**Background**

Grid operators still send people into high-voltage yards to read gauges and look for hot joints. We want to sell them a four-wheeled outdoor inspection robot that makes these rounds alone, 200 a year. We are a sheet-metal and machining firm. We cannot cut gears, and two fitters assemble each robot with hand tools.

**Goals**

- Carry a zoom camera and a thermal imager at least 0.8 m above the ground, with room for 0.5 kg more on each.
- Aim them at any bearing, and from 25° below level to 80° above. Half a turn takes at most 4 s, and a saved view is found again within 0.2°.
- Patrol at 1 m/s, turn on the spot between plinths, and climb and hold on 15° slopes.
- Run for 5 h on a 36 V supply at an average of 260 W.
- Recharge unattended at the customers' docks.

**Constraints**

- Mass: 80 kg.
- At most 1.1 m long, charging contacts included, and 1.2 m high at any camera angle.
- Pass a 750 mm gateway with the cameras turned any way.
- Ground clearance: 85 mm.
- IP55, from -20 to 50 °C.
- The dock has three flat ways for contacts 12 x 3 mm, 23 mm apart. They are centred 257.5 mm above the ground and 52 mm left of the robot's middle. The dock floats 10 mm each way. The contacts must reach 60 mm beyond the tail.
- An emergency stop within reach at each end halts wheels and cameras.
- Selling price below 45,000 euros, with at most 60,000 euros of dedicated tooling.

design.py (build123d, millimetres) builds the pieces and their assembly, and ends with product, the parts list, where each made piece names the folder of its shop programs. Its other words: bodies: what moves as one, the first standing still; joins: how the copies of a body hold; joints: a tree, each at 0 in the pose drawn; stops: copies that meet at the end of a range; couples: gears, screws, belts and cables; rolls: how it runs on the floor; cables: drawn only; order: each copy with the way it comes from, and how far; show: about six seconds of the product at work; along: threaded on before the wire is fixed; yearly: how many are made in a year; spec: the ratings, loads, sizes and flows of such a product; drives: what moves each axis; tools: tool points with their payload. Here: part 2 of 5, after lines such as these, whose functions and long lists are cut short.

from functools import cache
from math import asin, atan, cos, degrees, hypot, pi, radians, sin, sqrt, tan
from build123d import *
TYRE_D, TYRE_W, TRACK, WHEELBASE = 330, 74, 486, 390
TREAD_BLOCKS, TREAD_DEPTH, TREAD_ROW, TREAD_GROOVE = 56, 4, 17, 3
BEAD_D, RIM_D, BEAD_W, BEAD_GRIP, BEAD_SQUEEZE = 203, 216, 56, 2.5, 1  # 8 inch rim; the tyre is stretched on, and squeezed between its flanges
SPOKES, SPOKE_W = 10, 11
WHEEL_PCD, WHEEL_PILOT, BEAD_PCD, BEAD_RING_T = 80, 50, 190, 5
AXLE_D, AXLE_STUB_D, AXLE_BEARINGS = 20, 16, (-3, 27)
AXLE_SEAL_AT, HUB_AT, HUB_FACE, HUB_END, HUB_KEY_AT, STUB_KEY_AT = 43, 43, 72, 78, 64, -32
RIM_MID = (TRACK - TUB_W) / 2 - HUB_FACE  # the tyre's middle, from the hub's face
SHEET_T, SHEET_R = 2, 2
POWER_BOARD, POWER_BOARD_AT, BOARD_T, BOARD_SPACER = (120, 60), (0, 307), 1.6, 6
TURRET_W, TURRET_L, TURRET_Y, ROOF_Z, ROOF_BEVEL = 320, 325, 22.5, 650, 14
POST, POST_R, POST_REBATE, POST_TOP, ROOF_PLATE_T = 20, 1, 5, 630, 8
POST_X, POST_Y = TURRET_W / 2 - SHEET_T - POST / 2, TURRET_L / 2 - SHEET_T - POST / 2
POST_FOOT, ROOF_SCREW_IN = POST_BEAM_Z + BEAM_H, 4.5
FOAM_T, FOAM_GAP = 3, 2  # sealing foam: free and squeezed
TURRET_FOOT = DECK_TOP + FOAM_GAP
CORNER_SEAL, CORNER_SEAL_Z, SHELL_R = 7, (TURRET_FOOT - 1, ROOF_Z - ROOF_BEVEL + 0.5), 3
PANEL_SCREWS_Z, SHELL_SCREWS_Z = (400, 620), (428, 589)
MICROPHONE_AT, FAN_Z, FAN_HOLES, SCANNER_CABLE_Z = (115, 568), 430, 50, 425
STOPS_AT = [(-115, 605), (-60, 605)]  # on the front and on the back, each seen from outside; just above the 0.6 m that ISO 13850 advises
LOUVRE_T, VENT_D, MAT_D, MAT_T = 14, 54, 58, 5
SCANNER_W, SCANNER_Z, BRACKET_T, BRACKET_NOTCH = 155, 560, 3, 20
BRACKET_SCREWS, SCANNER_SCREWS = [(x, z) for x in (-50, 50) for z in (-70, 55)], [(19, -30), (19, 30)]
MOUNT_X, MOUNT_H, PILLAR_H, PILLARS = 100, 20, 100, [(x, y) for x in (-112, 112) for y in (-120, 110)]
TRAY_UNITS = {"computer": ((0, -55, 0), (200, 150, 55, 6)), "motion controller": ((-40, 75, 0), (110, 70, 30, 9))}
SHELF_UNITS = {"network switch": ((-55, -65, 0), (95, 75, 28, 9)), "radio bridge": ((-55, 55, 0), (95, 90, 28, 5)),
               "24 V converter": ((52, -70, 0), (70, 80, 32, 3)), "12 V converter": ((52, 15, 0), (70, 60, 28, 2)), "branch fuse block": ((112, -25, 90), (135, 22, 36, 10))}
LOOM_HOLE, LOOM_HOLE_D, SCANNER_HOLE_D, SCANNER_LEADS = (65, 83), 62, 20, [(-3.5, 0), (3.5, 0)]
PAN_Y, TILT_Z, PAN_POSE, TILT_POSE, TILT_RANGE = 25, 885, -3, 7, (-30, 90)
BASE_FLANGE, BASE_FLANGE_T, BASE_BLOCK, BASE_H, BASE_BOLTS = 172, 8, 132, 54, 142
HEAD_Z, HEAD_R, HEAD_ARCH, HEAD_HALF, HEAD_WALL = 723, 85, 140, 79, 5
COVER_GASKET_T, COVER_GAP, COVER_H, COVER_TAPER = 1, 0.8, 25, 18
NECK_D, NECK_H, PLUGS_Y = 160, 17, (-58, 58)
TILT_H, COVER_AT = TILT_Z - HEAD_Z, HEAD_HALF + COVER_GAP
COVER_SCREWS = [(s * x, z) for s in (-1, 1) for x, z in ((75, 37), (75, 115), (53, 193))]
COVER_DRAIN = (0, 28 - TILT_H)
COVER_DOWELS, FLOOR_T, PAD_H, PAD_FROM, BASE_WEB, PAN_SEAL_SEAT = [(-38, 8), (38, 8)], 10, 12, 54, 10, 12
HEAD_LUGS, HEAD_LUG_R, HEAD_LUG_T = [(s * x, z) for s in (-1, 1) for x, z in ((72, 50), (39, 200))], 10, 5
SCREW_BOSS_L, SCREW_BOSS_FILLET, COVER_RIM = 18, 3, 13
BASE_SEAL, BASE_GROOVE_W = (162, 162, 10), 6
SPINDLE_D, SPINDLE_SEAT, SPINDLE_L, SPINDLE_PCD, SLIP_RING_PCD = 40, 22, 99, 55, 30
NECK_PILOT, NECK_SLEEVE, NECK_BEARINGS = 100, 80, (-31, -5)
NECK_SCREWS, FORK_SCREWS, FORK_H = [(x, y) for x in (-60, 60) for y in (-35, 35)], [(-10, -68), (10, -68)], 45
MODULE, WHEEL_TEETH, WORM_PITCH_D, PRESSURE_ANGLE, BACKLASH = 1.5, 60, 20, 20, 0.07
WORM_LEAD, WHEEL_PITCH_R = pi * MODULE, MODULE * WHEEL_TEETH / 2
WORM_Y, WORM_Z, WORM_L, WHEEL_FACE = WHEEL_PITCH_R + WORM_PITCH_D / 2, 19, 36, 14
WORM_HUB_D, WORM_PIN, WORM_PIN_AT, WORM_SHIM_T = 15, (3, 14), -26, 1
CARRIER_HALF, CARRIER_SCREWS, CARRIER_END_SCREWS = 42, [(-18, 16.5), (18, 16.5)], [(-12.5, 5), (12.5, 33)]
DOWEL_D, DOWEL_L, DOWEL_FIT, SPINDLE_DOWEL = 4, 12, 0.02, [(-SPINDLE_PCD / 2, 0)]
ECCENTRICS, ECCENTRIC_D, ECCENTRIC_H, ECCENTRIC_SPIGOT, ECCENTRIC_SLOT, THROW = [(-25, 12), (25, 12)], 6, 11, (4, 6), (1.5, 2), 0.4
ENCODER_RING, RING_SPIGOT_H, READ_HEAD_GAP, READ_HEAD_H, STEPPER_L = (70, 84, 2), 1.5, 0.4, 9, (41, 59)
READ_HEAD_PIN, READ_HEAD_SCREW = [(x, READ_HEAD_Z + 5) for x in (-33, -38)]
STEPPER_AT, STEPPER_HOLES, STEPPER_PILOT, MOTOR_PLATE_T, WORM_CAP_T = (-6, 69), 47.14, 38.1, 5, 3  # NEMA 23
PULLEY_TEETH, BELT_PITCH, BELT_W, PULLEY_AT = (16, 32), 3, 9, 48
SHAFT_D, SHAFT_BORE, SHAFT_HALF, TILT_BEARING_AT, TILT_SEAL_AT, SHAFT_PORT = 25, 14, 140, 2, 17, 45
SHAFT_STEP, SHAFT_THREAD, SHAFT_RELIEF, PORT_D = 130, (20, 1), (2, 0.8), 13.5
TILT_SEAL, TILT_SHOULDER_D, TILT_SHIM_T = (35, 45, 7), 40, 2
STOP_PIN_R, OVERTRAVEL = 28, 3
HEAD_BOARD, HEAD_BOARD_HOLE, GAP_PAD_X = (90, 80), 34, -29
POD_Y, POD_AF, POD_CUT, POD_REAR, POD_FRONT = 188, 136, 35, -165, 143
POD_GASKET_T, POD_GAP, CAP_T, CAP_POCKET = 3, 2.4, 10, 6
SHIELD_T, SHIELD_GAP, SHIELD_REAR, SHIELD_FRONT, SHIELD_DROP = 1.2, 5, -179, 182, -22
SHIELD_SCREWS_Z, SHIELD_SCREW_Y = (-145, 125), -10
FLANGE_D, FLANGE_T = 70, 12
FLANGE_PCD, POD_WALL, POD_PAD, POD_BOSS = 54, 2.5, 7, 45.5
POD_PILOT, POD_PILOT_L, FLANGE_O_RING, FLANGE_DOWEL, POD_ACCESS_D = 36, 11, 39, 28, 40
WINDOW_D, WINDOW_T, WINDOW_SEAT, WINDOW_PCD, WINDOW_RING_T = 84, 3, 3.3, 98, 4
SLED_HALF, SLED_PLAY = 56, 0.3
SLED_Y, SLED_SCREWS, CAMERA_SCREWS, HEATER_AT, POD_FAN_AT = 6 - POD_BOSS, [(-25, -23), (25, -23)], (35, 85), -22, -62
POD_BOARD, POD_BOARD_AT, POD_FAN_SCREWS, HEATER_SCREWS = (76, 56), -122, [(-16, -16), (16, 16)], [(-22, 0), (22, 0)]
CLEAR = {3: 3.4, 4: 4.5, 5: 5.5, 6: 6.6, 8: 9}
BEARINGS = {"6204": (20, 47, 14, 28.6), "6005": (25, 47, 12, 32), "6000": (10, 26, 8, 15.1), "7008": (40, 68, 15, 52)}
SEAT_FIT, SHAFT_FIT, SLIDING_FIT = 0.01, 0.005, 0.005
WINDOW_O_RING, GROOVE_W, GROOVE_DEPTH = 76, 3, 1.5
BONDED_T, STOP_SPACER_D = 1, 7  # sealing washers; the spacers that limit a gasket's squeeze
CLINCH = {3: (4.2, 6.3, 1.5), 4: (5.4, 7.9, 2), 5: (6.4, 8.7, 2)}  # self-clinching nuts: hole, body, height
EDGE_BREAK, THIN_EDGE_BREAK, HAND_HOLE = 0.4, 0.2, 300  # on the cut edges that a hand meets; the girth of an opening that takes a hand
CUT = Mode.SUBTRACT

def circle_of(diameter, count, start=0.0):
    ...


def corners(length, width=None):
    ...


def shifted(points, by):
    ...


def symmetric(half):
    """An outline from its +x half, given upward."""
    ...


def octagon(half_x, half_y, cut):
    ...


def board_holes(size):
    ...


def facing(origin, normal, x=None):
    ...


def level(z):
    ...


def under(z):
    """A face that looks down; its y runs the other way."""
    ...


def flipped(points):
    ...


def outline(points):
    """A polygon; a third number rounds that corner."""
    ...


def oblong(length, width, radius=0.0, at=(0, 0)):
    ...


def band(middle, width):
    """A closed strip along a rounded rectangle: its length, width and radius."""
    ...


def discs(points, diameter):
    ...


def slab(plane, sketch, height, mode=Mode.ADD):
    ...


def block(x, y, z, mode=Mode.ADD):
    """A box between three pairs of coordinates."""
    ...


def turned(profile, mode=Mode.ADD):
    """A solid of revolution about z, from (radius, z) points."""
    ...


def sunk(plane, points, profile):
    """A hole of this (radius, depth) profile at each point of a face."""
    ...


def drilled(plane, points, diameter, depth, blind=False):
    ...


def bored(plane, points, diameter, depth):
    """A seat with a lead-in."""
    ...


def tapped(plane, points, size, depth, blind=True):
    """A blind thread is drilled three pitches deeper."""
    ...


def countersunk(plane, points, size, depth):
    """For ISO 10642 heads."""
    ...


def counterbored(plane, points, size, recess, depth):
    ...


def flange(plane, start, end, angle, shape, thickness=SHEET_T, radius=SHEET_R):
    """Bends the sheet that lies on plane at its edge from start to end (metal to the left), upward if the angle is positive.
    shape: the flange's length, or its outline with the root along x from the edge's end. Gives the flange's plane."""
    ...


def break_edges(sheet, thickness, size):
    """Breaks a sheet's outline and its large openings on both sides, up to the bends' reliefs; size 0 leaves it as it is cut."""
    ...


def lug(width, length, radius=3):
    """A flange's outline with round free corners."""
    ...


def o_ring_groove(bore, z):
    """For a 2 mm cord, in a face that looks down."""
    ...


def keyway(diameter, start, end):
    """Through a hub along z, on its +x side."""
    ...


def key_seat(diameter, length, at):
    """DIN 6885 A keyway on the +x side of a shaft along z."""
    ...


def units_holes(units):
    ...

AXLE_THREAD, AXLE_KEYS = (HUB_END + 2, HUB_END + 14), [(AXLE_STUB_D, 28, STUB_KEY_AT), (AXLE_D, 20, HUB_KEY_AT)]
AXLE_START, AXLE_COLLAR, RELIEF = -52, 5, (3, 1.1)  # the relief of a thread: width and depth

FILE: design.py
def make_axle():
    """Keyed into the reducer's hollow shaft and into the hub; M16 x 1.5 at the outer end"""
    stub, seat, slip, collar = AXLE_STUB_D / 2 - 0.015, AXLE_D / 2 + SHAFT_FIT, AXLE_D / 2 - 0.015, AXLE_BEARINGS[0]
    start, end = AXLE_THREAD
    with BuildPart() as axle:
        turned([(0, AXLE_START), (stub - 1, AXLE_START), (stub, AXLE_START + 1), (stub, collar - AXLE_COLLAR), (13, collar - AXLE_COLLAR), (13, collar), (seat, collar), (seat, HUB_AT), (slip, HUB_AT),
                (slip, HUB_END - 1.5), (slip - 0.5, start - RELIEF[0]), (8 - RELIEF[1], start - RELIEF[0]), (8 - RELIEF[1], start), (8, start), (8, end - 1), (7, end), (0, end)])
        for seat in AXLE_KEYS:
            key_seat(*seat)
    return axle.part


def make_bearing_spacer():
    """Between the inner rings of an axle"""
    length = AXLE_BEARINGS[1] - AXLE_BEARINGS[0] - BEARINGS["6204"][2]
    with BuildPart() as spacer:
        turned([(10.1, 0), (13, 0), (13, length), (10.1, length)])
    return spacer.part


def make_wheel_hub():
    """The lip seal runs on its sleeve"""
    bore, pilot = AXLE_D / 2, WHEEL_PILOT / 2 - 0.03
    with BuildPart() as hub:
        turned([(bore, HUB_AT + 0.5), (bore + 0.5, HUB_AT), (15.5, HUB_AT), (16, HUB_AT + 1), (16, 54), (20, 58), (20, HUB_FACE - 9, 2), (47.5, HUB_FACE - 9), (48, HUB_FACE - 8.5),
                (48, HUB_FACE - 0.5), (47.5, HUB_FACE), (pilot, HUB_FACE), (pilot, HUB_END - 1), (pilot - 1, HUB_END), (bore + 0.5, HUB_END), (bore, HUB_END - 0.5)])
        keyway(AXLE_D, HUB_AT, HUB_END)
        tapped(level(HUB_FACE), circle_of(WHEEL_PCD, 4, 45), 8, 9, blind=False)
    return hub.part


RIM_BACK, RIM_LIP, RIM_FRONT, RIM_HUB_T = RIM_MID - BEAD_W / 2, RIM_MID + BEAD_W / 2, RIM_MID + BEAD_W / 2 + 7, 10
RIM_STOCK = 2
RIM_PARTING = RIM_HUB_T + RIM_STOCK - 0.2
BEAD_SCREWS = circle_of(BEAD_PCD, SPOKES // 2, 180 / SPOKES)


def rim_window(grow):
    """The opening between two spokes, about +x."""
    half = radians(180 / SPOKES)
    side = lambda r, s: (r * cos(half) + (SPOKE_W / 2 - grow) * sin(half), s * (r * sin(half) - (SPOKE_W / 2 - grow) * cos(half)), 4 + grow)
    return outline([side(57 - grow, -1), side(86 + grow, -1), (89 + grow, 0, 60), side(86 + grow, 1), side(57 - grow, 1)])


def rim_casting(stock=0.0):
    """The wheel rim before its holes, with stock on the faces that are turned."""
    bead, lip, back = BEAD_D / 2 + stock, RIM_D / 2 + stock, RIM_BACK - stock
    draft, pilot = 1.5 * bool(stock), WHEEL_PILOT / 2 - stock
    with BuildPart() as rim:
        turned([(pilot, -stock), (50 - 2 * stock, -stock), (52, 1), (62, 10, 8), (95, 10, 3), (97, back), (bead, back), (bead + draft, RIM_LIP - 1.1 * stock), (lip + draft / 3, RIM_LIP - 1.1 * stock),
                (lip, RIM_FRONT - 2 + stock), (lip - 2, RIM_FRONT + stock), (97 + stock, RIM_FRONT + stock), (94, RIM_FRONT - 3, 5), (58, RIM_FRONT - 3, 6),
                (51, RIM_HUB_T + RIM_STOCK), *([] if stock else [(51, RIM_HUB_T)]), (pilot - draft, RIM_HUB_T + stock)])
        with Locations(*[(x, y, back) for x, y in BEAD_SCREWS]):
            Cone(5, 6, 11 - back, align=(Align.CENTER, Align.CENTER, Align.MIN))
        for k in range(SPOKES):
            loft([Rot(0, 0, k * 360 / SPOKES) * Pos(0, 0, z) * rim_window(grow) for z, grow in ((2, 0.4), (RIM_PARTING, 0), (RIM_FRONT + 3, 0.6))], ruled=True, mode=CUT)
    return rim.part


def make_wheel_rim():
    with BuildPart() as rim:
        add(rim_casting())
        bored(under(0), [(0, 0)], WHEEL_PILOT, RIM_HUB_T)
        drilled(level(RIM_HUB_T), circle_of(WHEEL_PCD, 4, 45), CLEAR[8], RIM_HUB_T)
        tapped(under(RIM_BACK), flipped(BEAD_SCREWS), 5, 10)
    return rim.part


def make_bead_ring():
    """The rim's inner flange, screwed on behind the tyre"""
    with BuildPart() as ring:
        turned([(87, 0), (RIM_D / 2, 0), (RIM_D / 2, BEAD_RING_T), (87, BEAD_RING_T)])
        drilled(level(BEAD_RING_T), BEAD_SCREWS, CLEAR[5], BEAD_RING_T)
    return ring.part


def make_tyre():
    """Foam-filled block-tread tyre; the two halves of its tread are staggered by half a block."""
    bead, crown, half, gap = BEAD_D / 2 - BEAD_GRIP, TYRE_D / 2, TYRE_W / 2, TREAD_GROOVE / 2
    foot = BEAD_W / 2 + BEAD_SQUEEZE
    path, floor = [(2, 0), (-2, TREAD_ROW / 2), (2, TREAD_ROW), (-3, half + 2)], crown - TREAD_DEPTH
    with BuildPart() as groove:
        slab(Plane.YZ.offset(135), outline([(y + gap, z) for y, z in path] + [(y - gap, z) for y, z in reversed(path)]), 35)
        turned([(0, -1), (floor, -1), (floor - 3.5, TREAD_ROW), (floor - 8, 25), (floor - 15, 30), (floor - 19, half + 3), (0, half + 3)], CUT)
    with BuildPart() as tyre:
        with BuildSketch(Plane.XZ):
            with BuildLine():
                Polyline((RIM_D / 2 + 1, -foot), (bead, -foot), (bead, foot), (RIM_D / 2 + 1, foot))
                for s in (-1, 1):
                    ThreePointArc((RIM_D / 2 + 1, s * foot), (130, s * half), (crown - 16, s * (half - 4)))
                    ThreePointArc((crown - 16, s * (half - 4)), (crown - 9.5, s * (half - 8)), (crown - 5, s * (half - 14)))
                ThreePointArc((crown - 5, 14 - half), (crown, 0), (crown - 5, half - 14))
            make_face()
        revolve(axis=Axis.Z)
        for z, depth in ((0, 1.5), (-TREAD_ROW, 5.5), (TREAD_ROW, 5.5)):
            turned([(floor - depth, z - gap), (TYRE_D, z - gap), (TYRE_D, z + gap), (floor - depth, z + gap)], CUT)
        for s in (0, 1):
            add([groove.part.moved(Rot(0, 0, (k + s / 2 + 0.25) * 360 / TREAD_BLOCKS) * Rot(180 * s, 0, 0)) for k in range(TREAD_BLOCKS)], mode=CUT)
    return tyre.part


# ---------------------------------------------------------------- turret

def post_section(grow=0.0, radius=POST_R):
    """Both its outer corners are rebated for a seal, so that one post fits all four places."""
    half, neck = POST / 2 + grow, POST / 2 - POST_REBATE + grow
    side = [(half, neck, radius), (neck, neck, 0.5), (neck, half, radius), (-half, half, radius)]
    return outline(side + [(x, -y, r) for x, y, r in side[::-1]])


def post_openings(plane, grow, radius, depth):
    for x, y in corners(2 * POST_X, 2 * POST_Y):
        slab(plane, Pos(x, y) * Rot(0, 0, 180 * (x < 0)) * post_section(grow, radius), depth, CUT)


def make_post():
    """Its x points out of the turret"""
    length = POST_TOP - POST_FOOT
    with BuildPart() as post:
        slab(Plane.XY, post_section(), length)
        tapped(under(0), [(0, 0)], 6, 13)
        tapped(level(length), [(-ROOF_SCREW_IN, 0)], 5, 10)
        tapped(facing((POST / 2, 0, -POST_FOOT), (1, 0, 0)), [(0, z) for z in PANEL_SCREWS_Z], 5, 7.5)
        tapped(facing((0, -POST / 2, -POST_FOOT), (0, -1, 0)), [(0, z) for z in SHELL_SCREWS_Z], 4, POST, blind=False)
    return post.part


ROOF_SCREWS = corners(2 * (POST_X - ROOF_SCREW_IN), 2 * POST_Y)
PAN_AT = (0, PAN_Y - TURRET_Y)


def make_roof_plate():
    """Four arms carry the head to the posts, and back the top ends of the corner seals"""
    x, y, hub = POST_X + POST / 2 - POST_REBATE, POST_Y + POST / 2 - 1, BASE_BOLTS / 2 + 6
    with BuildPart() as plate:
        slab(Plane.XY, outline(symmetric([(hub - 22, -hub, 20), (x - 20, -y, 5), (x, -y, 1.5), (x, 22 - y, 5), (hub, 22 - hub, 20),
                                          (hub, hub - 18, 20), (x, y - 22, 5), (x, y, 1.5), (x - 20, y, 5), (hub - 22, hub + 4, 20)])), ROOF_PLATE_T)
        slab(Plane.XY, oblong(104, 104, 25, PAN_AT), ROOF_PLATE_T, CUT)
        drilled(level(ROOF_PLATE_T), ROOF_SCREWS, CLEAR[5], ROOF_PLATE_T)
        tapped(level(ROOF_PLATE_T), shifted(corners(BASE_BOLTS), PAN_AT), 8, ROOF_PLATE_T, blind=False)
    return plate.part


def make_turret_shell(edge_break=EDGE_BREAK):
    """Roof, front and back in one; z = 0 is the roof's top."""
    radius, roof = SHELL_R, level(-SHEET_T)
    half, flat = TURRET_W / 2, TURRET_L / 2 - radius - SHEET_T
    setback = (radius + SHEET_T) * tan(radians(22.5))
    ridge, wall = half - ROOF_BEVEL - setback, ROOF_Z - TURRET_FOOT - radius - SHEET_T
    ear, bevel, reach = half - ridge, ROOF_BEVEL * sqrt(2) - setback, radius - 0.5
    front, back = facing((0, -TURRET_L / 2, -ROOF_Z), (0, -1, 0)), facing((0, TURRET_L / 2, -ROOF_Z), (0, 1, 0), (-1, 0, 0))
    with BuildPart() as shell:
        slab(roof, oblong(2 * ridge, 2 * flat), SHEET_T)
        for s in (-1, 1):
            flange(roof, (s * ridge, -s * flat), (s * ridge, s * flat), -45, [(0, 0), (2 * flat, 0), (2 * flat, 1), (2 * flat + reach, 1 + reach), (2 * flat + reach, bevel),
                                                                               (-reach, bevel), (-reach, 1 + reach), (0, 1)], radius=radius)
            flange(roof, (s * ridge, s * flat), (-s * ridge, s * flat), -90, [(0, 0), (2 * ridge, 0), (2 * ridge, 1), (2 * ridge + ear, 1, 4), (2 * ridge + ear, wall), (-ear, wall), (-ear, 1, 4), (0, 1)], radius=radius)
        drilled(Plane.XY, [PAN_AT], 72, SHEET_T)  # for the loom and its plugs
        drilled(Plane.XY, shifted(corners(BASE_BOLTS), PAN_AT), 10, SHEET_T)
        for face in (front, back):
            drilled(face, [(x, z) for x in (-POST_X, POST_X) for z in SHELL_SCREWS_Z], 5.2, SHEET_T)
        drilled(front, shifted(BRACKET_SCREWS, (0, SCANNER_Z)), CLEAR[5], SHEET_T)
        drilled(front, [MICROPHONE_AT], 16.3, SHEET_T)
        for face, stop in zip((front, back), STOPS_AT):
            drilled(face, [stop], 22.3, SHEET_T)  # IEC 60947-5-1
        drilled(front, [(0, SCANNER_CABLE_Z)], SCANNER_HOLE_D, SHEET_T)
        drilled(back, [(0, FAN_Z)], VENT_D, SHEET_T)
        drilled(back, shifted(corners(FAN_HOLES), (0, FAN_Z)), CLEAR[4], SHEET_T)
        break_edges(shell, SHEET_T, edge_break)
    return shell.part


def make_roof_sealant():
    """A bead inside the roof's end, from one corner seal to the other; it fills the seams and the bends' reliefs."""
    half, foot, top = TURRET_W / 2, CORNER_SEAL_Z[1] - ROOF_Z, -SHEET_T / 2
    with BuildPart() as bead:
        slab(Plane.XZ.offset(SHEET_T - TURRET_L / 2), outline(symmetric([(half - 11, foot + 6), (half - 5, foot), (half - 2, foot), (half - 2 - top + foot, top)])), SHELL_R + 1)
        add(make_turret_shell(edge_break=0), mode=CUT)
    return bead.part


PANEL_H = ROOF_Z - ROOF_BEVEL - SHEET_T - TURRET_FOOT
PANEL_SCREWS = [(y, z - TURRET_FOOT) for y in (-POST_Y, POST_Y) for z in PANEL_SCREWS_Z]


def make_side_panel(edge_break=EDGE_BREAK):
    with BuildPart() as panel:
        slab(Plane.XY, oblong(TURRET_L - 2 * SHEET_T - 1.2, PANEL_H, 2, (0, PANEL_H / 2)), SHEET_T)
        drilled(level(SHEET_T), PANEL_SCREWS, 6.2, SHEET_T)
        break_edges(panel, SHEET_T, edge_break)
    return panel.part


def make_turret_gasket():
    """Sticks to the deck under the turret's walls, and hugs the posts"""
    x, y = TURRET_W / 2 - 6, TURRET_L / 2 - 6
    pad_x, pad_y = POST_X - 15, POST_Y - 15
    quarter = [(pad_x, -y, 2), (pad_x, -pad_y, 3), (x, -pad_y, 2)]
    with BuildPart() as gasket:
        slab(Plane.XY, oblong(TURRET_W + 3, TURRET_L + 3, 3), FOAM_T)
        slab(Plane.XY, outline(symmetric(quarter + [(x, -y, radius) for x, y, radius in quarter[::-1]])), FOAM_T, CUT)
        post_openings(Plane.XY, -0.5, POST_R, FOAM_T)
    return gasket.part


def make_scanner_bracket():
    """Its cheeks grip the scanner's back and its top flange sheds the rain; z points out of the turret's front, y up."""
    t, half, top = BRACKET_T, SCANNER_W / 2 - 2 * BRACKET_T, ROOF_Z - SCANNER_Z - 2 * BRACKET_T
    with BuildPart() as bracket:
        slab(Plane.XY, outline(symmetric([(half, -90, 5), (half, top)])), t)
        flange(Plane.XY, (half, top), (-half, top), 90, lug(2 * half, 24), t, t)
        block((-BRACKET_NOTCH / 2, BRACKET_NOTCH / 2), (top, top + 2 * t), (0, 2 * t), CUT)
        for s in (-1, 1):
            flange(Plane.XY, (s * half, -s * 45), (s * half, s * 45), 90, lug(90, 24, 5), t, t)
            drilled(facing((s * SCANNER_W / 2, 0, 0), (s, 0, 0), (0, 0, 1)), SCANNER_SCREWS, 7, t)
        drilled(level(t), BRACKET_SCREWS, CLINCH[5][0], t)
    return bracket.part


def shelf(front, back, units):
    """A sheet with two upturned edges"""
    half = 124
    slab(Plane.XY, oblong(2 * half, back - front, at=(0, (front + back) / 2)), SHEET_T)
    for s in (-1, 1):
        flange(Plane.XY, *[(s * half, y) for y in (front, back)[::s]], 90, lug(back - front, 10))
    drilled(level(SHEET_T), units_holes(units), CLINCH[4][0], SHEET_T)
    drilled(level(SHEET_T), PILLARS, CLEAR[4], SHEET_T)
    drilled(level(SHEET_T), [LOOM_HOLE], LOOM_HOLE_D, SHEET_T)


def make_electronics_tray():
    with BuildPart() as part:
        shelf(-POST_Y - 8, POST_Y + 8, TRAY_UNITS)
        drilled(level(SHEET_T), corners(2 * MOUNT_X, 2 * POST_Y), 5.2, SHEET_T)
    return part.part


def make_electronics_shelf():
    with BuildPart() as part:
        shelf(-130, 122, SHELF_UNITS)
    return part.part


# ---------------------------------------------------------------- head: x points behind the cameras, y along the tilt axis

def make_pan_base():
    top = level(BASE_H)
    with BuildPart() as base:
        slab(Plane.XY, oblong(BASE_FLANGE, BASE_FLANGE, 15), BASE_FLANGE_T)
        chamfer(base.faces().filter_by(Axis.Z).edges(), EDGE_BREAK)
        slab(Plane.XY, oblong(BASE_BLOCK, BASE_BLOCK, 25), BASE_H)
        chamfer(base.edges().group_by(Axis.Z)[-1], EDGE_BREAK)
        drilled(level(BASE_FLANGE_T), corners(BASE_BOLTS), CLEAR[8], BASE_FLANGE_T)
        sunk(top, [(0, 0)], [(50.5, 0), (50, 0.5), (50, PAN_SEAL_SEAT), (47, PAN_SEAL_SEAT), (47, BASE_H - SPINDLE_SEAT), (SPINDLE_D / 2 + 0.5, BASE_H - SPINDLE_SEAT), (SPINDLE_D / 2, BASE_H - SPINDLE_SEAT + 0.5), (SPINDLE_D / 2, BASE_H)])
        slab(Plane.XY, oblong(116, 116, 18), SPINDLE_SEAT - BASE_WEB, CUT)
        slab(Plane.XY, band(BASE_SEAL, BASE_GROOVE_W), FOAM_GAP, CUT)
        drilled(level(SPINDLE_SEAT), circle_of(SPINDLE_PCD, 4, 45), CLEAR[6], BASE_WEB)
        drilled(level(SPINDLE_SEAT), SPINDLE_DOWEL, DOWEL_D - DOWEL_FIT, BASE_WEB)
    return base.part


SPINDLE_THREAD, SPINDLE_KEY = (SPINDLE_L - 10, SPINDLE_L), (SPINDLE_D, 20, HEAD_Z - ROOF_Z - SPINDLE_SEAT + PAD_H + 11)
SPINDLE_BORE, SPINDLE_FLANGE_T = 22.5, 10
SPINDLE_SEATS = [HEAD_Z - ROOF_Z - SPINDLE_SEAT + z for z in (NECK_BEARINGS[0], NECK_BEARINGS[1] + BEARINGS["7008"][2])]


def make_pan_spindle():
    """Stands still and takes the slip ring. Its g5 seat slides through both bearings by hand, so that the KM8 locknut on M40 x 1.5 can preload them"""
    r, bore, (seats, wheel), (start, end) = SPINDLE_D / 2, SPINDLE_BORE / 2, SPINDLE_SEATS, SPINDLE_THREAD
    with BuildPart() as spindle:
        turned([(bore, -4), (r - 0.5, -4), (r - 0.02, -3.5), (r - 0.02, 0), (34, 0), (34, SPINDLE_FLANGE_T), (24, SPINDLE_FLANGE_T), (24, seats), (r - SLIDING_FIT, seats), (r - SLIDING_FIT, wheel), (r - 0.015, wheel),
                (r - 0.015, start - RELIEF[0]), (r - RELIEF[1], start - RELIEF[0]), (r - RELIEF[1], start), (r, start), (r, end - 1), (r - 1, end), (bore, end)])
        key_seat(*SPINDLE_KEY)
        tapped(level(SPINDLE_FLANGE_T), circle_of(SPINDLE_PCD, 4, 45), 6, SPINDLE_FLANGE_T, blind=False)
        drilled(under(0), SPINDLE_DOWEL, DOWEL_D + DOWEL_FIT, 7, blind=True)
        tapped(level(end), circle_of(SLIP_RING_PCD, 3, 60), 3, 6)
    return spindle.part


PAN_SPACER = (SPINDLE_D + 0.2, 48, NECK_BEARINGS[1] - NECK_BEARINGS[0] - BEARINGS["7008"][2])


def make_pan_spacer():
    """Between the inner rings, ground to the length of the neck's shoulder. The locknut clamps them on it, and the paired bearings then have their preload"""
    bore, outside, length = PAN_SPACER
    with BuildPart() as spacer:
        turned([(bore / 2 + 0.5, 0), (outside / 2, 0), (outside / 2, length), (bore / 2 + 0.5, length), (bore / 2, length - 0.5), (bore / 2, 0.5)])
    return spacer.part


CARRIER_BOLTS, CARRIER_PINS = shifted(CARRIER_SCREWS, (0, WORM_Y)), shifted(ECCENTRICS, (THROW, WORM_Y))
CARRIER_BOLT_HOLE, CARRIER_BOLT_RECESS = 4 + 2 * THROW, 9


def carrier_bolt_holes(plane, depth):
    """They have play for setting the mesh, and room for a plug over the head."""
    sunk(plane, flipped(CARRIER_BOLTS), [(4, 0), (4, CARRIER_BOLT_RECESS), (CARRIER_BOLT_HOLE / 2, CARRIER_BOLT_RECESS), (CARRIER_BOLT_HOLE / 2, depth)])


def make_pan_neck():
    """Carries two 7008 bearings back to back, and overhangs the base's seal. z = 0 is the housing's underside, where it is set with flange sealant."""
    _, outside, width, _ = BEARINGS["7008"]
    seat, rim, sleeve, pilot, low = outside / 2 - SEAT_FIT, NECK_D / 2, NECK_SLEEVE / 2, NECK_PILOT / 2 - 0.02, NECK_BEARINGS[0] - 2
    near, far = NECK_BEARINGS[0] + width, NECK_BEARINGS[1]
    with BuildPart() as neck:
        turned([(seat, low + 0.5), (seat + 0.5, low), (sleeve - 0.5, low), (sleeve, low + 1.5), (sleeve, -NECK_H), (rim - 1, -NECK_H), (rim, 1 - NECK_H), (rim, -0.5), (rim - 0.5, 0),
                (pilot, 0), (pilot, FLOOR_T - 0.5), (pilot - 0.5, FLOOR_T), (seat + 0.5, FLOOR_T), (seat, FLOOR_T - 0.5), (seat, far), (30, far), (30, near), (seat, near)])
        counterbored(under(-NECK_H), NECK_SCREWS, 5, 7, NECK_H)
        carrier_bolt_holes(under(-NECK_H), NECK_H)
    return neck.part


def arch(inset=0.0, floor=None, radius=8.0):
    """The head's outline, seen along the tilt axis, from the housing's underside."""
    half, low = HEAD_R - inset, inset if floor is None else floor
    with BuildSketch() as sketch:
        with BuildLine():
            Polyline((-half, HEAD_ARCH), (-half, low), (half, low), (half, HEAD_ARCH))
            ThreePointArc((half, HEAD_ARCH), (0, HEAD_ARCH + half), (-half, HEAD_ARCH))
        make_face()
        fillet(sketch.vertices().group_by(Axis.Y)[0], radius)
    return sketch.sketch


def head_room(floor=FLOOR_T):
    """The housing's inside at its ends, round the bosses that take the covers' screws."""
    with BuildSketch() as room:
        add(arch(HEAD_WALL, floor, 5))
        with Locations(*COVER_SCREWS):
            Circle(6, mode=CUT)
        fillet([v for v in room.vertices() if min(hypot(v.X - x, v.Y - z) for x, z in COVER_SCREWS) < 6.1], 4)
    return room.sketch


def head_core(length, stock=0.0):
    """The hollow of the casting, whose wall is even between the screw bosses. It has two pads on its floor and four lugs, by which it is clamped for machining."""
    with BuildSketch() as lugs:
        for x, z in HEAD_LUGS:
            outward = Vector(x, max(0, z - HEAD_ARCH)).normalized()
            SlotCenterPoint(Vector(x, z) + outward * HEAD_LUG_R / 2, (x, z), 2 * HEAD_LUG_R)
    with BuildPart() as core:
        slab(Plane.XZ.offset(SCREW_BOSS_L - HEAD_HALF), arch(HEAD_WALL, FLOOR_T, 5), 2 * (HEAD_HALF - SCREW_BOSS_L))
        fillet(core.faces().filter_by(Axis.Y).edges(), SCREW_BOSS_FILLET)
        slab(Plane.XZ.offset(-length / 2), head_room(), length)
        for s in (-1, 1):
            block((-CARRIER_HALF - 2, CARRIER_HALF + 2), (s * PAD_FROM, s * length), (0, PAD_H + stock), CUT)
        slab(Plane.XZ.offset(-HEAD_LUG_T / 2), lugs.sketch, HEAD_LUG_T, CUT)
    return core.part


HEAD_TOP = HEAD_ARCH + HEAD_R


def head_crest():
    """The seam along the top, and the two plugged bosses for a lamp."""
    slab(Plane.XZ.offset(-HEAD_HALF), outline(symmetric([(2, HEAD_TOP - 2), (0.8, HEAD_TOP + 1)])), 2 * HEAD_HALF)
    slab(level(HEAD_TOP - 3), discs([(0, y) for y in PLUGS_Y], 11), 4.5)


def make_head_housing():
    with BuildPart() as housing:
        slab(Plane.XZ.offset(-HEAD_HALF), arch(), 2 * HEAD_HALF)
        head_crest()
        add(head_core(2 * HEAD_HALF + 2), mode=CUT)
        bored(under(0), [(0, 0)], NECK_PILOT, FLOOR_T)
        tapped(level(FLOOR_T), NECK_SCREWS, 5, FLOOR_T, blind=False)
        drilled(Plane.XZ.offset(HEAD_LUG_T / 2), HEAD_LUGS, CLEAR[5], HEAD_LUG_T)
        tapped(level(PAD_H), FORK_SCREWS, 4, PAD_H, blind=False)
        drilled(level(PAD_H), CARRIER_BOLTS, CARRIER_BOLT_HOLE, PAD_H)
        drilled(level(PAD_H), CARRIER_PINS, ECCENTRIC_SPIGOT[0] + DOWEL_FIT, PAD_H)
        tapped(level(HEAD_TOP + 1.5), [(0, y) for y in PLUGS_Y], 4, 7, blind=False)
        for s in (-1, 1):
            side = facing((0, s * HEAD_HALF, 0), (0, s, 0), (-s, 0, 0))
            tapped(side, COVER_SCREWS, 4, 10)
            drilled(side, COVER_DOWELS, DOWEL_D - DOWEL_FIT, 8, blind=True)
    return housing.part


def make_cover_gasket():
    with BuildPart() as gasket:
        slab(Plane.XY, arch(), COVER_GASKET_T)
        slab(Plane.XY, head_room(PAD_H + 2), COVER_GASKET_T, CUT)
        drilled(level(COVER_GASKET_T), COVER_SCREWS, STOP_SPACER_D + 0.3, COVER_GASKET_T)
        drilled(level(COVER_GASKET_T), COVER_DOWELS, 4.5, COVER_GASKET_T)
    return gasket.part


ON_AXIS = (0, -TILT_H)  # from the housing's underside to the tilt axis
COVER_SCREW_SEAT = 7
STOP_ARC, STOP_GROOVE = (271 - TILT_RANGE[1] - OVERTRAVEL, 269 - TILT_RANGE[0] + OVERTRAVEL), (6, 4)  # the groove's ends; its width and depth

def cover_blank(stock=0.0):
    """The cover's outside; z = 0 is the joint, the origin on the tilt axis."""
    with BuildPart() as blank:
        loft([Pos(0, -TILT_H, z) * arch(inset, radius=8 + inset / 3) for z, inset in ((-stock, -stock * COVER_TAPER / COVER_H), (COVER_H, COVER_TAPER))], ruled=True)
    return blank.part


def cover_core(stock=0.0):
    """The dish behind the cover's face, round its bosses"""
    skin = COVER_H - 5
    with BuildPart() as core:
        loft([Pos(0, -TILT_H, z) * arch(inset, inset + 1, 3) for z in (-stock, skin) for inset in [COVER_RIM + 0.45 * z]], ruled=True)
        bosses = [((0, 0), 32)] + [(p, 9) for p in flipped(CARRIER_BOLTS)] + [(p, 5) for p in board_holes(HEAD_BOARD)] + [(p, 6.5) for p in shifted(COVER_SCREWS, ON_AXIS)]
        bosses += [(p, 6) for p in flipped(CARRIER_PINS)] + [((GAP_PAD_X, y), 7) for y in (-20, 20)]
        for (x, y), radius in bosses:
            with Locations((x, y, -stock)):
                Cone(radius - stock / 20, radius + skin / 20, skin + stock, align=(Align.CENTER, Align.CENTER, Align.MIN), mode=CUT)
    return core.part


def make_side_cover():
    """Carries a lip seal, and a 6005 bearing that slides on the shaft by hand. One cover takes the tilt drive and the stop pin, the other cools the board."""
    _, outside, width, _ = BEARINGS["6005"]
    top, seat, bore = level(COVER_H), TILT_BEARING_AT + width, outside / 2 - SEAT_FIT
    shoulder, seal = TILT_SHOULDER_D / 2, TILT_SEAL[1] / 2
    with BuildPart() as cover:
        add(cover_blank())
        add(cover_core(), mode=CUT)
        sunk(under(0), [(0, 0)], [(bore + 0.5, 0), (bore, 0.5), (bore, seat), (shoulder, seat), (shoulder, TILT_SEAL_AT), (seal, TILT_SEAL_AT), (seal, COVER_H)])
        counterbored(top, shifted(COVER_SCREWS, ON_AXIS), 4, COVER_H - COVER_SCREW_SEAT, COVER_H)
        carrier_bolt_holes(top, COVER_H)
        tapped(top, [COVER_DRAIN], 4, 6, blind=False)
        drilled(under(0), flipped(shifted(COVER_DOWELS, ON_AXIS)), DOWEL_D + DOWEL_FIT, 4.5, blind=True)
        drilled(under(0), CARRIER_PINS, ECCENTRIC_SPIGOT[0] + DOWEL_FIT, 7, blind=True)
        tapped(under(0), board_holes(HEAD_BOARD), 3, 7)
        with BuildSketch(top):
            SlotArc(Edge.make_circle(STOP_PIN_R, start_angle=STOP_ARC[0], end_angle=STOP_ARC[1]), STOP_GROOVE[0])
        extrude(amount=-STOP_GROOVE[1], mode=CUT)
    return cover.part


WHEEL_TEETH_Z, WHEEL_TIP = (WORM_Z - WHEEL_FACE / 2, WORM_Z + WHEEL_FACE / 2), WHEEL_PITCH_R + 1.5 * MODULE
WHEEL_HUBS = {"pan": (SPINDLE_D, 52, FLOOR_T - PAD_H), "tilt": (SHAFT_D, 40, 0)}  # bore, the hub's diameter and where it starts
WORM_TIP, WORM_ROOT, HOB_TIP = (WORM_PITCH_D / 2 + k * MODULE for k in (1, -1.25, 1.25))
WORM_SHOULDER, WORM_FLAT, WORM_END = CARRIER_HALF - BEARINGS["6000"][2], 3.5, PULLEY_AT + 18
WORM_COLLAR_END = WORM_SHOULDER - WORM_SHIM_T  # leaves room for the shims between the near bearing and the motor plate


def wheel_flank(r, z, side):
    """The point of a flank at radius r and height z, in the gap on +x: as far as the worm's thread reaches while it rolls through."""
    def reach(turn):
        rho = hypot(WORM_Y - r * cos(turn), z)
        thread = WORM_LEAD / 4 + BACKLASH / 2 + (WORM_PITCH_D / 2 - rho) * tan(radians(PRESSURE_ANGLE))
        return side * turn + (thread + side * (MODULE / 2 * asin(z / rho) - r * sin(turn))) / WHEEL_PITCH_R

    angle = side * max(reach(radians(k / 4)) for k in range(-80, 81))
    return Vector(r * cos(angle), r * sin(angle), z)


def wheel_gap(z):
    root, out = WORM_Y - sqrt(HOB_TIP ** 2 - z ** 2), WHEEL_TIP + 0.2
    flanks = [[wheel_flank(root + (out - root) * k / 3, z, side) for k in range(4)] for side in (-1, 1)]
    return Wire([*[Edge.make_spline(flank, parameters=[0, 1, 2, 3]) for flank in flanks], *[Edge.make_line(flanks[0][k], flanks[1][k]) for k in (0, -1)]])


@cache
def wheel_teeth():
    """The throated rim, which wraps the worm and bears along a line; a tooth stands on +x."""
    gap, half = Solid.make_loft([wheel_gap(k * (WHEEL_FACE + 1) / 6) for k in range(-3, 4)]), WHEEL_FACE / 2
    with BuildPart() as rim:
        turned([(ENCODER_RING[0] / 2, -half), (WHEEL_TIP, -half), (WHEEL_TIP, half), (ENCODER_RING[0] / 2, half)])
        Torus(WORM_Y, WORM_PITCH_D / 2 - MODULE, mode=CUT)
        add([gap.moved(Rot(0, 0, (k + 0.5) * 360 / WHEEL_TEETH)) for k in range(WHEEL_TEETH)], mode=CUT)
    return rim.part


def worm_wheel(axis):
    """The bronze wheel of a matched worm set, on a keyed hub"""
    (bore, hub, start), (low, high) = WHEEL_HUBS[axis], WHEEL_TEETH_Z
    spigot, top, teeth = ENCODER_RING[0] / 2 - 0.02, high + RING_SPIGOT_H, wheel_teeth()  # the spigot centres the encoder's ring
    with BuildPart() as wheel:
        turned([(bore / 2, start + 0.5), (bore / 2 + 0.5, start), (hub / 2 - 0.5, start), (hub / 2, start + 0.5), (hub / 2, low), (spigot + 2, low), (spigot + 2, high),
                (spigot, high), (spigot, top - 0.4), (spigot - 0.4, top), (31, top), (31, high), (bore / 2 + 0.5, high), (bore / 2, high - 0.5)])
        keyway(bore, start, high)
        add(teeth.moved(Pos(0, 0, WORM_Z)))
    return wheel.part


def make_pan_wheel():
    return worm_wheel("pan")


def make_tilt_wheel():
    return worm_wheel("tilt")


WORM_PIN_SEAT = facing((WORM_HUB_D / 2, 0, WORM_PIN_AT), (1, 0, 0))


def make_worm():
    """Hardened and ground, single start, right-handed; a gap's middle lies on -x at z = 0"""
    half, bore, hub, out = WORM_L / 2, BEARINGS["6000"][0] / 2 + SHAFT_FIT, WORM_HUB_D / 2, WORM_TIP + 0.2
    wide = lambda r: WORM_LEAD / 4 + (r - WORM_PITCH_D / 2) * tan(radians(PRESSURE_ANGLE))
    gap = Plane.XZ * outline([(WORM_ROOT, -wide(WORM_ROOT)), (out, -wide(out)), (out, wide(out)), (WORM_ROOT, wide(WORM_ROOT))])
    turn = Solid.sweep(gap.face(), Wire([Edge.make_helix(WORM_LEAD, WORM_LEAD, WORM_PITCH_D / 2)]), is_frenet=True)
    with BuildPart() as worm:
        turned([(bore, -WORM_SHOULDER), (hub, -WORM_SHOULDER), (hub, -half - 2), (WORM_TIP, 1 - half), (WORM_TIP, half), (bore + 0.5, half), (bore, half - 0.5)])
        for k in range(-5, 5):
            add(turn.moved(Pos(0, 0, (k + 0.5) * WORM_LEAD)), mode=CUT)
        drilled(WORM_PIN_SEAT, [(0, 0)], WORM_PIN[0] - DOWEL_FIT, WORM_HUB_D)
    return worm.part


def make_worm_shaft():
    """The worm is pushed on against its collar, H7 on k5, and pinned"""
    half, collar, seat, stub = WORM_L / 2, 7, BEARINGS["6000"][0] / 2 + SHAFT_FIT, 3.99
    with BuildPart() as shaft:
        turned([(0, -CARRIER_HALF), (seat - 0.5, -CARRIER_HALF), (seat, 0.5 - CARRIER_HALF), (seat, half), (collar, half), (collar, WORM_COLLAR_END), (seat, WORM_COLLAR_END),
                (seat, CARRIER_HALF + 0.5), (seat - 0.5, CARRIER_HALF + 1), (stub, CARRIER_HALF + 1), (stub, WORM_END - 0.5), (stub - 0.5, WORM_END), (0, WORM_END)])
        drilled(WORM_PIN_SEAT, [(0, 0)], WORM_PIN[0] - DOWEL_FIT, WORM_HUB_D)
        block((WORM_FLAT, 6), (-4, 4), (PULLEY_AT - 2, PULLEY_AT + 8), CUT)  # for the pulley's set screw
    return shaft.part


CARRIER_Y, CARRIER_GAP, CARRIER_WEB = (-17, 21), 60, 6.5
ECCENTRIC_LOCKS = [(x, CARRIER_WEB / 2) for x, _ in ECCENTRICS]


def make_worm_carrier():
    """The worm lies along x, the wheel on the -y side. Two eccentrics, in a hole and a slot, set the mesh and take its forces"""
    with BuildPart() as carrier:
        block((-CARRIER_HALF, CARRIER_HALF), CARRIER_Y, (0, 2 * WORM_Z))
        block((-CARRIER_GAP / 2, CARRIER_GAP / 2), CARRIER_Y, (CARRIER_WEB, 2 * WORM_Z), CUT)
        for s in (-1, 1):
            bored(facing((s * CARRIER_HALF, 0, WORM_Z), (s, 0, 0)), [(0, 0)], BEARINGS["6000"][1] - SEAT_FIT, CARRIER_HALF)
        tapped(level(CARRIER_WEB), CARRIER_SCREWS, 4, CARRIER_WEB, blind=False)
        tapped(facing((CARRIER_HALF, 0, 0), (1, 0, 0)), CARRIER_END_SCREWS, 4, 8)
        tapped(facing((-CARRIER_HALF, 0, 0), (-1, 0, 0)), flipped(CARRIER_END_SCREWS), 4, 8)
        tapped(facing((0, CARRIER_Y[0], 0), (0, -1, 0)), [READ_HEAD_SCREW], 3, 7)
        drilled(facing((0, CARRIER_Y[0], 0), (0, -1, 0)), [READ_HEAD_PIN], 2 + DOWEL_FIT, 4, blind=True)
        drilled(level(CARRIER_WEB), ECCENTRICS[:1], ECCENTRIC_D + DOWEL_FIT, CARRIER_WEB)
        with BuildSketch(), Locations(ECCENTRICS[1]):
            SlotCenterToCenter(4 * THROW, ECCENTRIC_D + DOWEL_FIT)
        extrude(amount=CARRIER_WEB, mode=CUT)
        tapped(facing((0, CARRIER_Y[1], 0), (0, 1, 0), (-1, 0, 0)), ECCENTRIC_LOCKS, 3, CARRIER_Y[1] - ECCENTRICS[0][1], blind=False)
    return carrier.part


def make_mesh_eccentric():
    """Turned by its slot, it moves one end of the worm to or from the wheel by up to its throw. It locks itself, and a set screw secures it"""
    (spigot, length), r = ECCENTRIC_SPIGOT, ECCENTRIC_D / 2 - SLIDING_FIT
    with BuildPart() as eccentric:
        turned([(0, 0), (r, 0), (r, ECCENTRIC_H - 0.3), (r - 0.3, ECCENTRIC_H), (0, ECCENTRIC_H)])
        slab(Plane.XY, discs([(THROW, 0)], spigot - 2 * SLIDING_FIT), -length)
        chamfer(eccentric.edges().group_by(Axis.Z)[0], 0.3)
        slab(level(ECCENTRIC_H), oblong(2 * ECCENTRIC_D, ECCENTRIC_SLOT[0]), -ECCENTRIC_SLOT[1], CUT)
    return eccentric.part


def make_motor_plate():
    """Carries the stepper and holds the worm's near bearing"""
    (x, y), face = STEPPER_AT, level(MOTOR_PLATE_T)
    with BuildPart() as plate:
        slab(Plane.XY, outline([(-20, 0.5, 2), (x + 29, 0.5, 2), (x + 29, y + 29, 4), (x - 29, y + 29, 4), (x - 29, y - 29, 4), (-20, y - 42, 10)]), MOTOR_PLATE_T)
        drilled(face, [(0, WORM_Z)], 20, MOTOR_PLATE_T)
        drilled(face, [STEPPER_AT], STEPPER_PILOT + 1, MOTOR_PLATE_T)  # play to tighten the belt
        drilled(face, shifted(corners(STEPPER_HOLES), STEPPER_AT), 5.2, MOTOR_PLATE_T)
        drilled(face, CARRIER_END_SCREWS, CLEAR[4], MOTOR_PLATE_T)
    return plate.part


def make_worm_cap():
    """Holds the worm's far bearing"""
    with BuildPart() as cap:
        slab(Plane.XY, oblong(38, 37, 3, (0, WORM_Z)), WORM_CAP_T)
        drilled(level(WORM_CAP_T), [(0, WORM_Z)], 20, WORM_CAP_T)
        drilled(level(WORM_CAP_T), CARRIER_END_SCREWS, CLEAR[4], WORM_CAP_T)
    return cap.part


def make_slip_ring_fork():
    """Turns the slip ring's rotor with the head; z = 0 is the pad on the housing's floor"""
    rise, reach = FORK_H - 2 * SHEET_R - SHEET_T, 56 - SHEET_T - 2 * SHEET_R
    with BuildPart() as fork:
        slab(Plane.XY, outline(symmetric([(17, -76, 3), (17, -56)])), SHEET_T)
        leg = flange(Plane.XY, (17, -56), (-17, -56), 90, rise)
        flange(leg, (34, rise), (0, rise), -90, [(0, 0), (34, 0), (34, 12), (26, reach + 9, 5), (8, reach + 9, 5), (0, 12)])
        drilled(level(SHEET_T), FORK_SCREWS, CLEAR[4], SHEET_T)
        slab(level(FORK_H), oblong(7.3, 8.6, 0.5), SHEET_T, CUT)
    return fork.part


WHEEL_KEY_AT, FLANGE_KEY_AT, FLANGE_AT = 13 - COVER_AT, SHAFT_STEP - 14, POD_Y - POD_AF / 2
SHAFT_SEAT = (COVER_AT + TILT_BEARING_AT - TILT_SHIM_T, COVER_AT + TILT_BEARING_AT + BEARINGS["6005"][2])
FLANGE_NOSE = FLANGE_AT - SHAFT_SEAT[1] - TILT_SHIM_T
SHAFT_KEYS = [(SHAFT_D, 20, z) for z in (-FLANGE_KEY_AT, WHEEL_KEY_AT, FLANGE_KEY_AT)]


def make_tilt_shaft():
    """Hollow for the pods' cables, which enter through the side. A KM4 nut on M20 x 1 at each end clamps flange, bearing and wheel against the collar"""
    r, slip, bore, thread = SHAFT_D / 2 - SLIDING_FIT, SHAFT_D / 2 - 0.015, SHAFT_BORE / 2, SHAFT_THREAD[0] / 2
    wheel, (near, far), neck, start = WHEEL_TEETH_Z[1] - COVER_AT, SHAFT_SEAT, thread - SHAFT_RELIEF[1], SHAFT_STEP + SHAFT_RELIEF[0]
    end = [(r, near), (r, far), (slip, far), (slip, SHAFT_STEP - 1), (slip - 0.5, SHAFT_STEP), (neck, SHAFT_STEP), (neck, start), (thread, start),
           (thread, SHAFT_HALF - 0.7), (thread - 0.7, SHAFT_HALF), (bore, SHAFT_HALF)]
    with BuildPart() as shaft:
        turned([*flipped(end)[::-1], (slip, -near), (slip, wheel), (15, wheel), (15, near), *end])
        for seat in SHAFT_KEYS:
            key_seat(*seat)
        drilled(facing((15, 0, SHAFT_PORT), (1, 0, 0)), [(0, 0)], PORT_D, 15)
    return shaft.part


def make_pod_flange():
    """z = 0 lies on the pod. Its hub is piloted in the pod's wall, and runs through the cover's lip seal to the bearing"""
    top, r, bore, pilot, sleeve = level(FLANGE_T), FLANGE_D / 2, SHAFT_D / 2, POD_PILOT / 2 - 0.02, TILT_SEAL[0] / 2
    with BuildPart() as part:
        turned([(bore, 0.5 - POD_PILOT_L), (bore + 0.5, -POD_PILOT_L), (pilot - 0.5, -POD_PILOT_L), (pilot, 0.5 - POD_PILOT_L), (pilot, 0), (r - 0.5, 0), (r, 0.5), (r, FLANGE_T - 0.5), (r - 0.5, FLANGE_T),
                (sleeve, FLANGE_T), (sleeve, FLANGE_NOSE - 1), (sleeve - 0.5, FLANGE_NOSE), (bore + 0.5, FLANGE_NOSE), (bore, FLANGE_NOSE - 0.5)])
        o_ring_groove(FLANGE_O_RING, 0)
        keyway(SHAFT_D, -POD_PILOT_L, FLANGE_NOSE)
        counterbored(top, circle_of(FLANGE_PCD, 4, 45), 5, 5.5, FLANGE_T)
        drilled(top, [(0, STOP_PIN_R)], 4.98, 9, blind=True)
        drilled(under(0), [(-FLANGE_DOWEL, 0)], DOWEL_D - DOWEL_FIT, 9, blind=True)
    return part.part


# ---------------------------------------------------------------- pods: z points forward, y up, and the left pod's +x outward

def pod_outline(inset=0.0):
    return octagon(POD_AF / 2 - inset, POD_AF / 2 - inset, POD_CUT - inset * (2 - sqrt(2)))


def pod_skin():
    return outline([(*p, 2) for p in pod_outline()])


def pod_room():
    """The extrusion's inside: thick flanks, a rib under the roof, and four screw bosses. The sled runs on the lower two, under two rails"""
    inner = POD_AF / 2 - POD_WALL
    with BuildSketch() as room:
        add(outline(pod_outline(POD_WALL)))
        for s in (-1, 1):
            add(outline([(s * x, y) for x, y in ((inner + 1, -30), (inner + 1, 30), (POD_AF / 2 - POD_PAD, 24), (POD_AF / 2 - POD_PAD, -24))][::s]), mode=CUT)
            add(oblong(14, POD_WALL, 1, (s * (SLED_HALF + 4), SLED_Y + SHEET_T + SLED_PLAY + POD_WALL / 2)), mode=CUT)
        add(outline(symmetric([(5, POD_AF / 2 - POD_PAD), (8, inner + 1)])), mode=CUT)
        with Locations(*corners(2 * POD_BOSS)):
            Circle(6, mode=CUT)
        fillet([v for v in room.vertices() if abs(hypot(abs(v.X) - POD_BOSS, abs(v.Y) - POD_BOSS) - 6) < 0.1 and abs(abs(v.X) + abs(v.Y) - 2 * POD_BOSS) > 6], 2)
    return room.sketch


def pod_body():
    half = POD_AF / 2
    slab(level(POD_REAR), pod_skin(), POD_FRONT - POD_REAR)
    slab(level(POD_REAR), pod_room(), POD_FRONT - POD_REAR, CUT)
    tapped(level(POD_FRONT), corners(2 * POD_BOSS), 4, 9)
    tapped(under(POD_REAR), corners(2 * POD_BOSS), 4, 9)
    inner = facing((-half, 0, 0), (-1, 0, 0))
    bored(inner, [(0, 0)], POD_PILOT, POD_PAD)
    drilled(inner, [(0, -FLANGE_DOWEL)], DOWEL_D + DOWEL_FIT, 4.5, blind=True)
    drilled(facing((half, 0, 0), (1, 0, 0)), [(0, 0)], POD_ACCESS_D, POD_PAD)  # for the shaft nut's socket, plugged under the shield
    tapped(inner, circle_of(FLANGE_PCD, 4, 45), 5, POD_PAD, blind=False)
    tapped(facing((0, half, 0), (0, 1, 0), (0, 0, 1)), [(z, 0) for z in SHIELD_SCREWS_Z], 4, POD_PAD, blind=False)
    tapped(facing((half, 0, 0), (1, 0, 0)), [(SHIELD_SCREW_Y, z) for z in SHIELD_SCREWS_Z], 4, POD_PAD, blind=False)


def make_left_pod_body():
    with BuildPart() as body:
        pod_body()
    return body.part


def make_right_pod_body():
    with BuildPart() as body:
        pod_body()
        mirror(about=Plane.YZ, mode=Mode.REPLACE)
    return body.part


def make_pod_gasket():
    with BuildPart() as gasket:
        slab(Plane.XY, pod_skin(), POD_GASKET_T)
        slab(Plane.XY, outline([(*p, 3) for p in octagon(POD_AF / 2 - 5, POD_AF / 2 - 5, 45)]), POD_GASKET_T, CUT)
        drilled(level(POD_GASKET_T), corners(2 * POD_BOSS), STOP_SPACER_D + 0.3, POD_GASKET_T)
    return gasket.part


def pod_cap():
    """z = 0 lies on the gasket."""
    blank = extrude(pod_skin(), CAP_T)
    chamfer(blank.faces().filter_by(Axis.Z).edges(), EDGE_BREAK)
    countersunk(level(CAP_T), corners(2 * POD_BOSS), 4, CAP_T)


def make_front_cap():
    with BuildPart() as cap:
        pod_cap()
        sunk(under(0), [(0, 0)], [(WINDOW_D / 2 + 0.3, 0), (WINDOW_D / 2 + 0.3, WINDOW_SEAT), (36, WINDOW_SEAT), (36, CAP_T - 2), (38, CAP_T)])
        o_ring_groove(WINDOW_O_RING, WINDOW_T)
        tapped(under(0), circle_of(WINDOW_PCD, 4), 3, 5.5)
    return cap.part


def make_rear_cap():
    with BuildPart() as cap:
        pod_cap()
        slab(Plane.XY, outline(symmetric([(60, -14, 8), (60, 20, 8), (20, 60, 8)])), CAP_POCKET, CUT)
        tapped(under(0), flipped(SLED_SCREWS), 3, 5.5)
    return cap.part


def make_window_ring():
    """Presses the window evenly on its O-ring"""
    with BuildPart() as ring:
        turned([(37, 0), (54, 0), (54, WINDOW_RING_T), (37, WINDOW_RING_T)])
        drilled(level(WINDOW_RING_T), circle_of(WINDOW_PCD, 4), CLEAR[3], WINDOW_RING_T)
    return ring.part


SLED_NUTS = shifted(POD_FAN_SCREWS, (0, -POD_FAN_AT)) + shifted(HEATER_SCREWS, (0, -HEATER_AT))


def make_camera_sled():
    """Slides into the pod with the rear cap; y points backward from the tilt axis"""
    back, top = POD_GAP - POD_REAR, level(SHEET_T)
    edge = back - SHEET_T - SHEET_R
    with BuildPart() as sled:
        slab(Plane.XY, outline(symmetric([(SLED_HALF, -120, 5), (SLED_HALF, edge - 27), (37, edge - 8), (37, edge)])), SHEET_T)
        flange(Plane.XY, (37, edge), (-37, edge), 90, lug(74, 20))
        drilled(facing((0, back, -SLED_Y), (0, 1, 0), (-1, 0, 0)), SLED_SCREWS, 3.8, SHEET_T)
        drilled(top, [(0, -z) for z in CAMERA_SCREWS], 6.8, SHEET_T)  # 1/4-20 camera screws
        drilled(top, [(0, -POD_FAN_AT)], 34, SHEET_T)
        drilled(top, SLED_NUTS + shifted(board_holes(POD_BOARD), (0, -POD_BOARD_AT)), CLINCH[3][0], SHEET_T)
    return sled.part


def sunshield():
    """Covers the roof, both upper facets and the outer flank."""
    radius, inner, length = 3, POD_AF / 2 + SHIELD_GAP, SHIELD_FRONT - SHIELD_REAR
    ridge, setback = pod_outline(-SHIELD_GAP)[0][0], radius * tan(radians(22.5))
    slope, flat, roof = (inner - ridge) * sqrt(2) - 2 * setback, ridge - setback, facing((0, inner, 0), (0, 1, 0))
    slab(roof, oblong(2 * flat, length, at=(0, -(SHIELD_FRONT + SHIELD_REAR) / 2)), SHIELD_T)
    flange(roof, (-flat, -SHIELD_REAR), (-flat, -SHIELD_FRONT), -45, lug(length, slope), SHIELD_T, radius)
    facet = flange(roof, (flat, -SHIELD_FRONT), (flat, -SHIELD_REAR), -45, slope, SHIELD_T, radius)
    flange(facet, (length, slope), (0, slope), -45, lug(length, flat - SHIELD_DROP), SHIELD_T, radius)
    drilled(roof.offset(SHIELD_T), [(0, -z) for z in SHIELD_SCREWS_Z], 5.2, SHIELD_T)
    drilled(facing((inner + SHIELD_T, 0, 0), (1, 0, 0)), [(SHIELD_SCREW_Y, z) for z in SHIELD_SCREWS_Z], 5.2, SHIELD_T)


def make_left_sunshield(edge_break=THIN_EDGE_BREAK):
    with BuildPart() as shield:
        sunshield()
        break_edges(shield, SHIELD_T, edge_break)
    return shield.part


def make_right_sunshield(edge_break=THIN_EDGE_BREAK):
    with BuildPart() as shield:
        sunshield()
        break_edges(shield, SHIELD_T, edge_break)
        mirror(about=Plane.YZ, mode=Mode.REPLACE)
    return shield.part


# ---------------------------------------------------------------- circuit boards

# Where the plugs stand on each board
POWER_PLUGS = {"battery": (8, -20), "converters": (34, -20), "dock": (-18, -20), "control": (-38, -20)}
HEAD_PLUGS = {"supply": (22.5, 34.5), "pan motor": (-38, 16), "tilt motor": (-38, -16), "pan encoder": (40, 18), "tilt encoder": (40, -22), "pan angle": (40, 4.5), "tilt angle": (40, -9)}
POD_PLUGS = {"supply": (0, 21), "camera": (-14, -21), "fan": (0, -21), "heater": (14, -21)}


def circuit_board(size, hole=0):
    with BuildPart() as board:
        slab(Plane.XY, oblong(*size, 3), BOARD_T)
        drilled(level(BOARD_T), board_holes(size), 3.2, BOARD_T)
        if hole:
            drilled(level(BOARD_T), [(0, 0)], hole, BOARD_T)
    return board.part


def make_power_board():
    return circuit_board(POWER_BOARD)
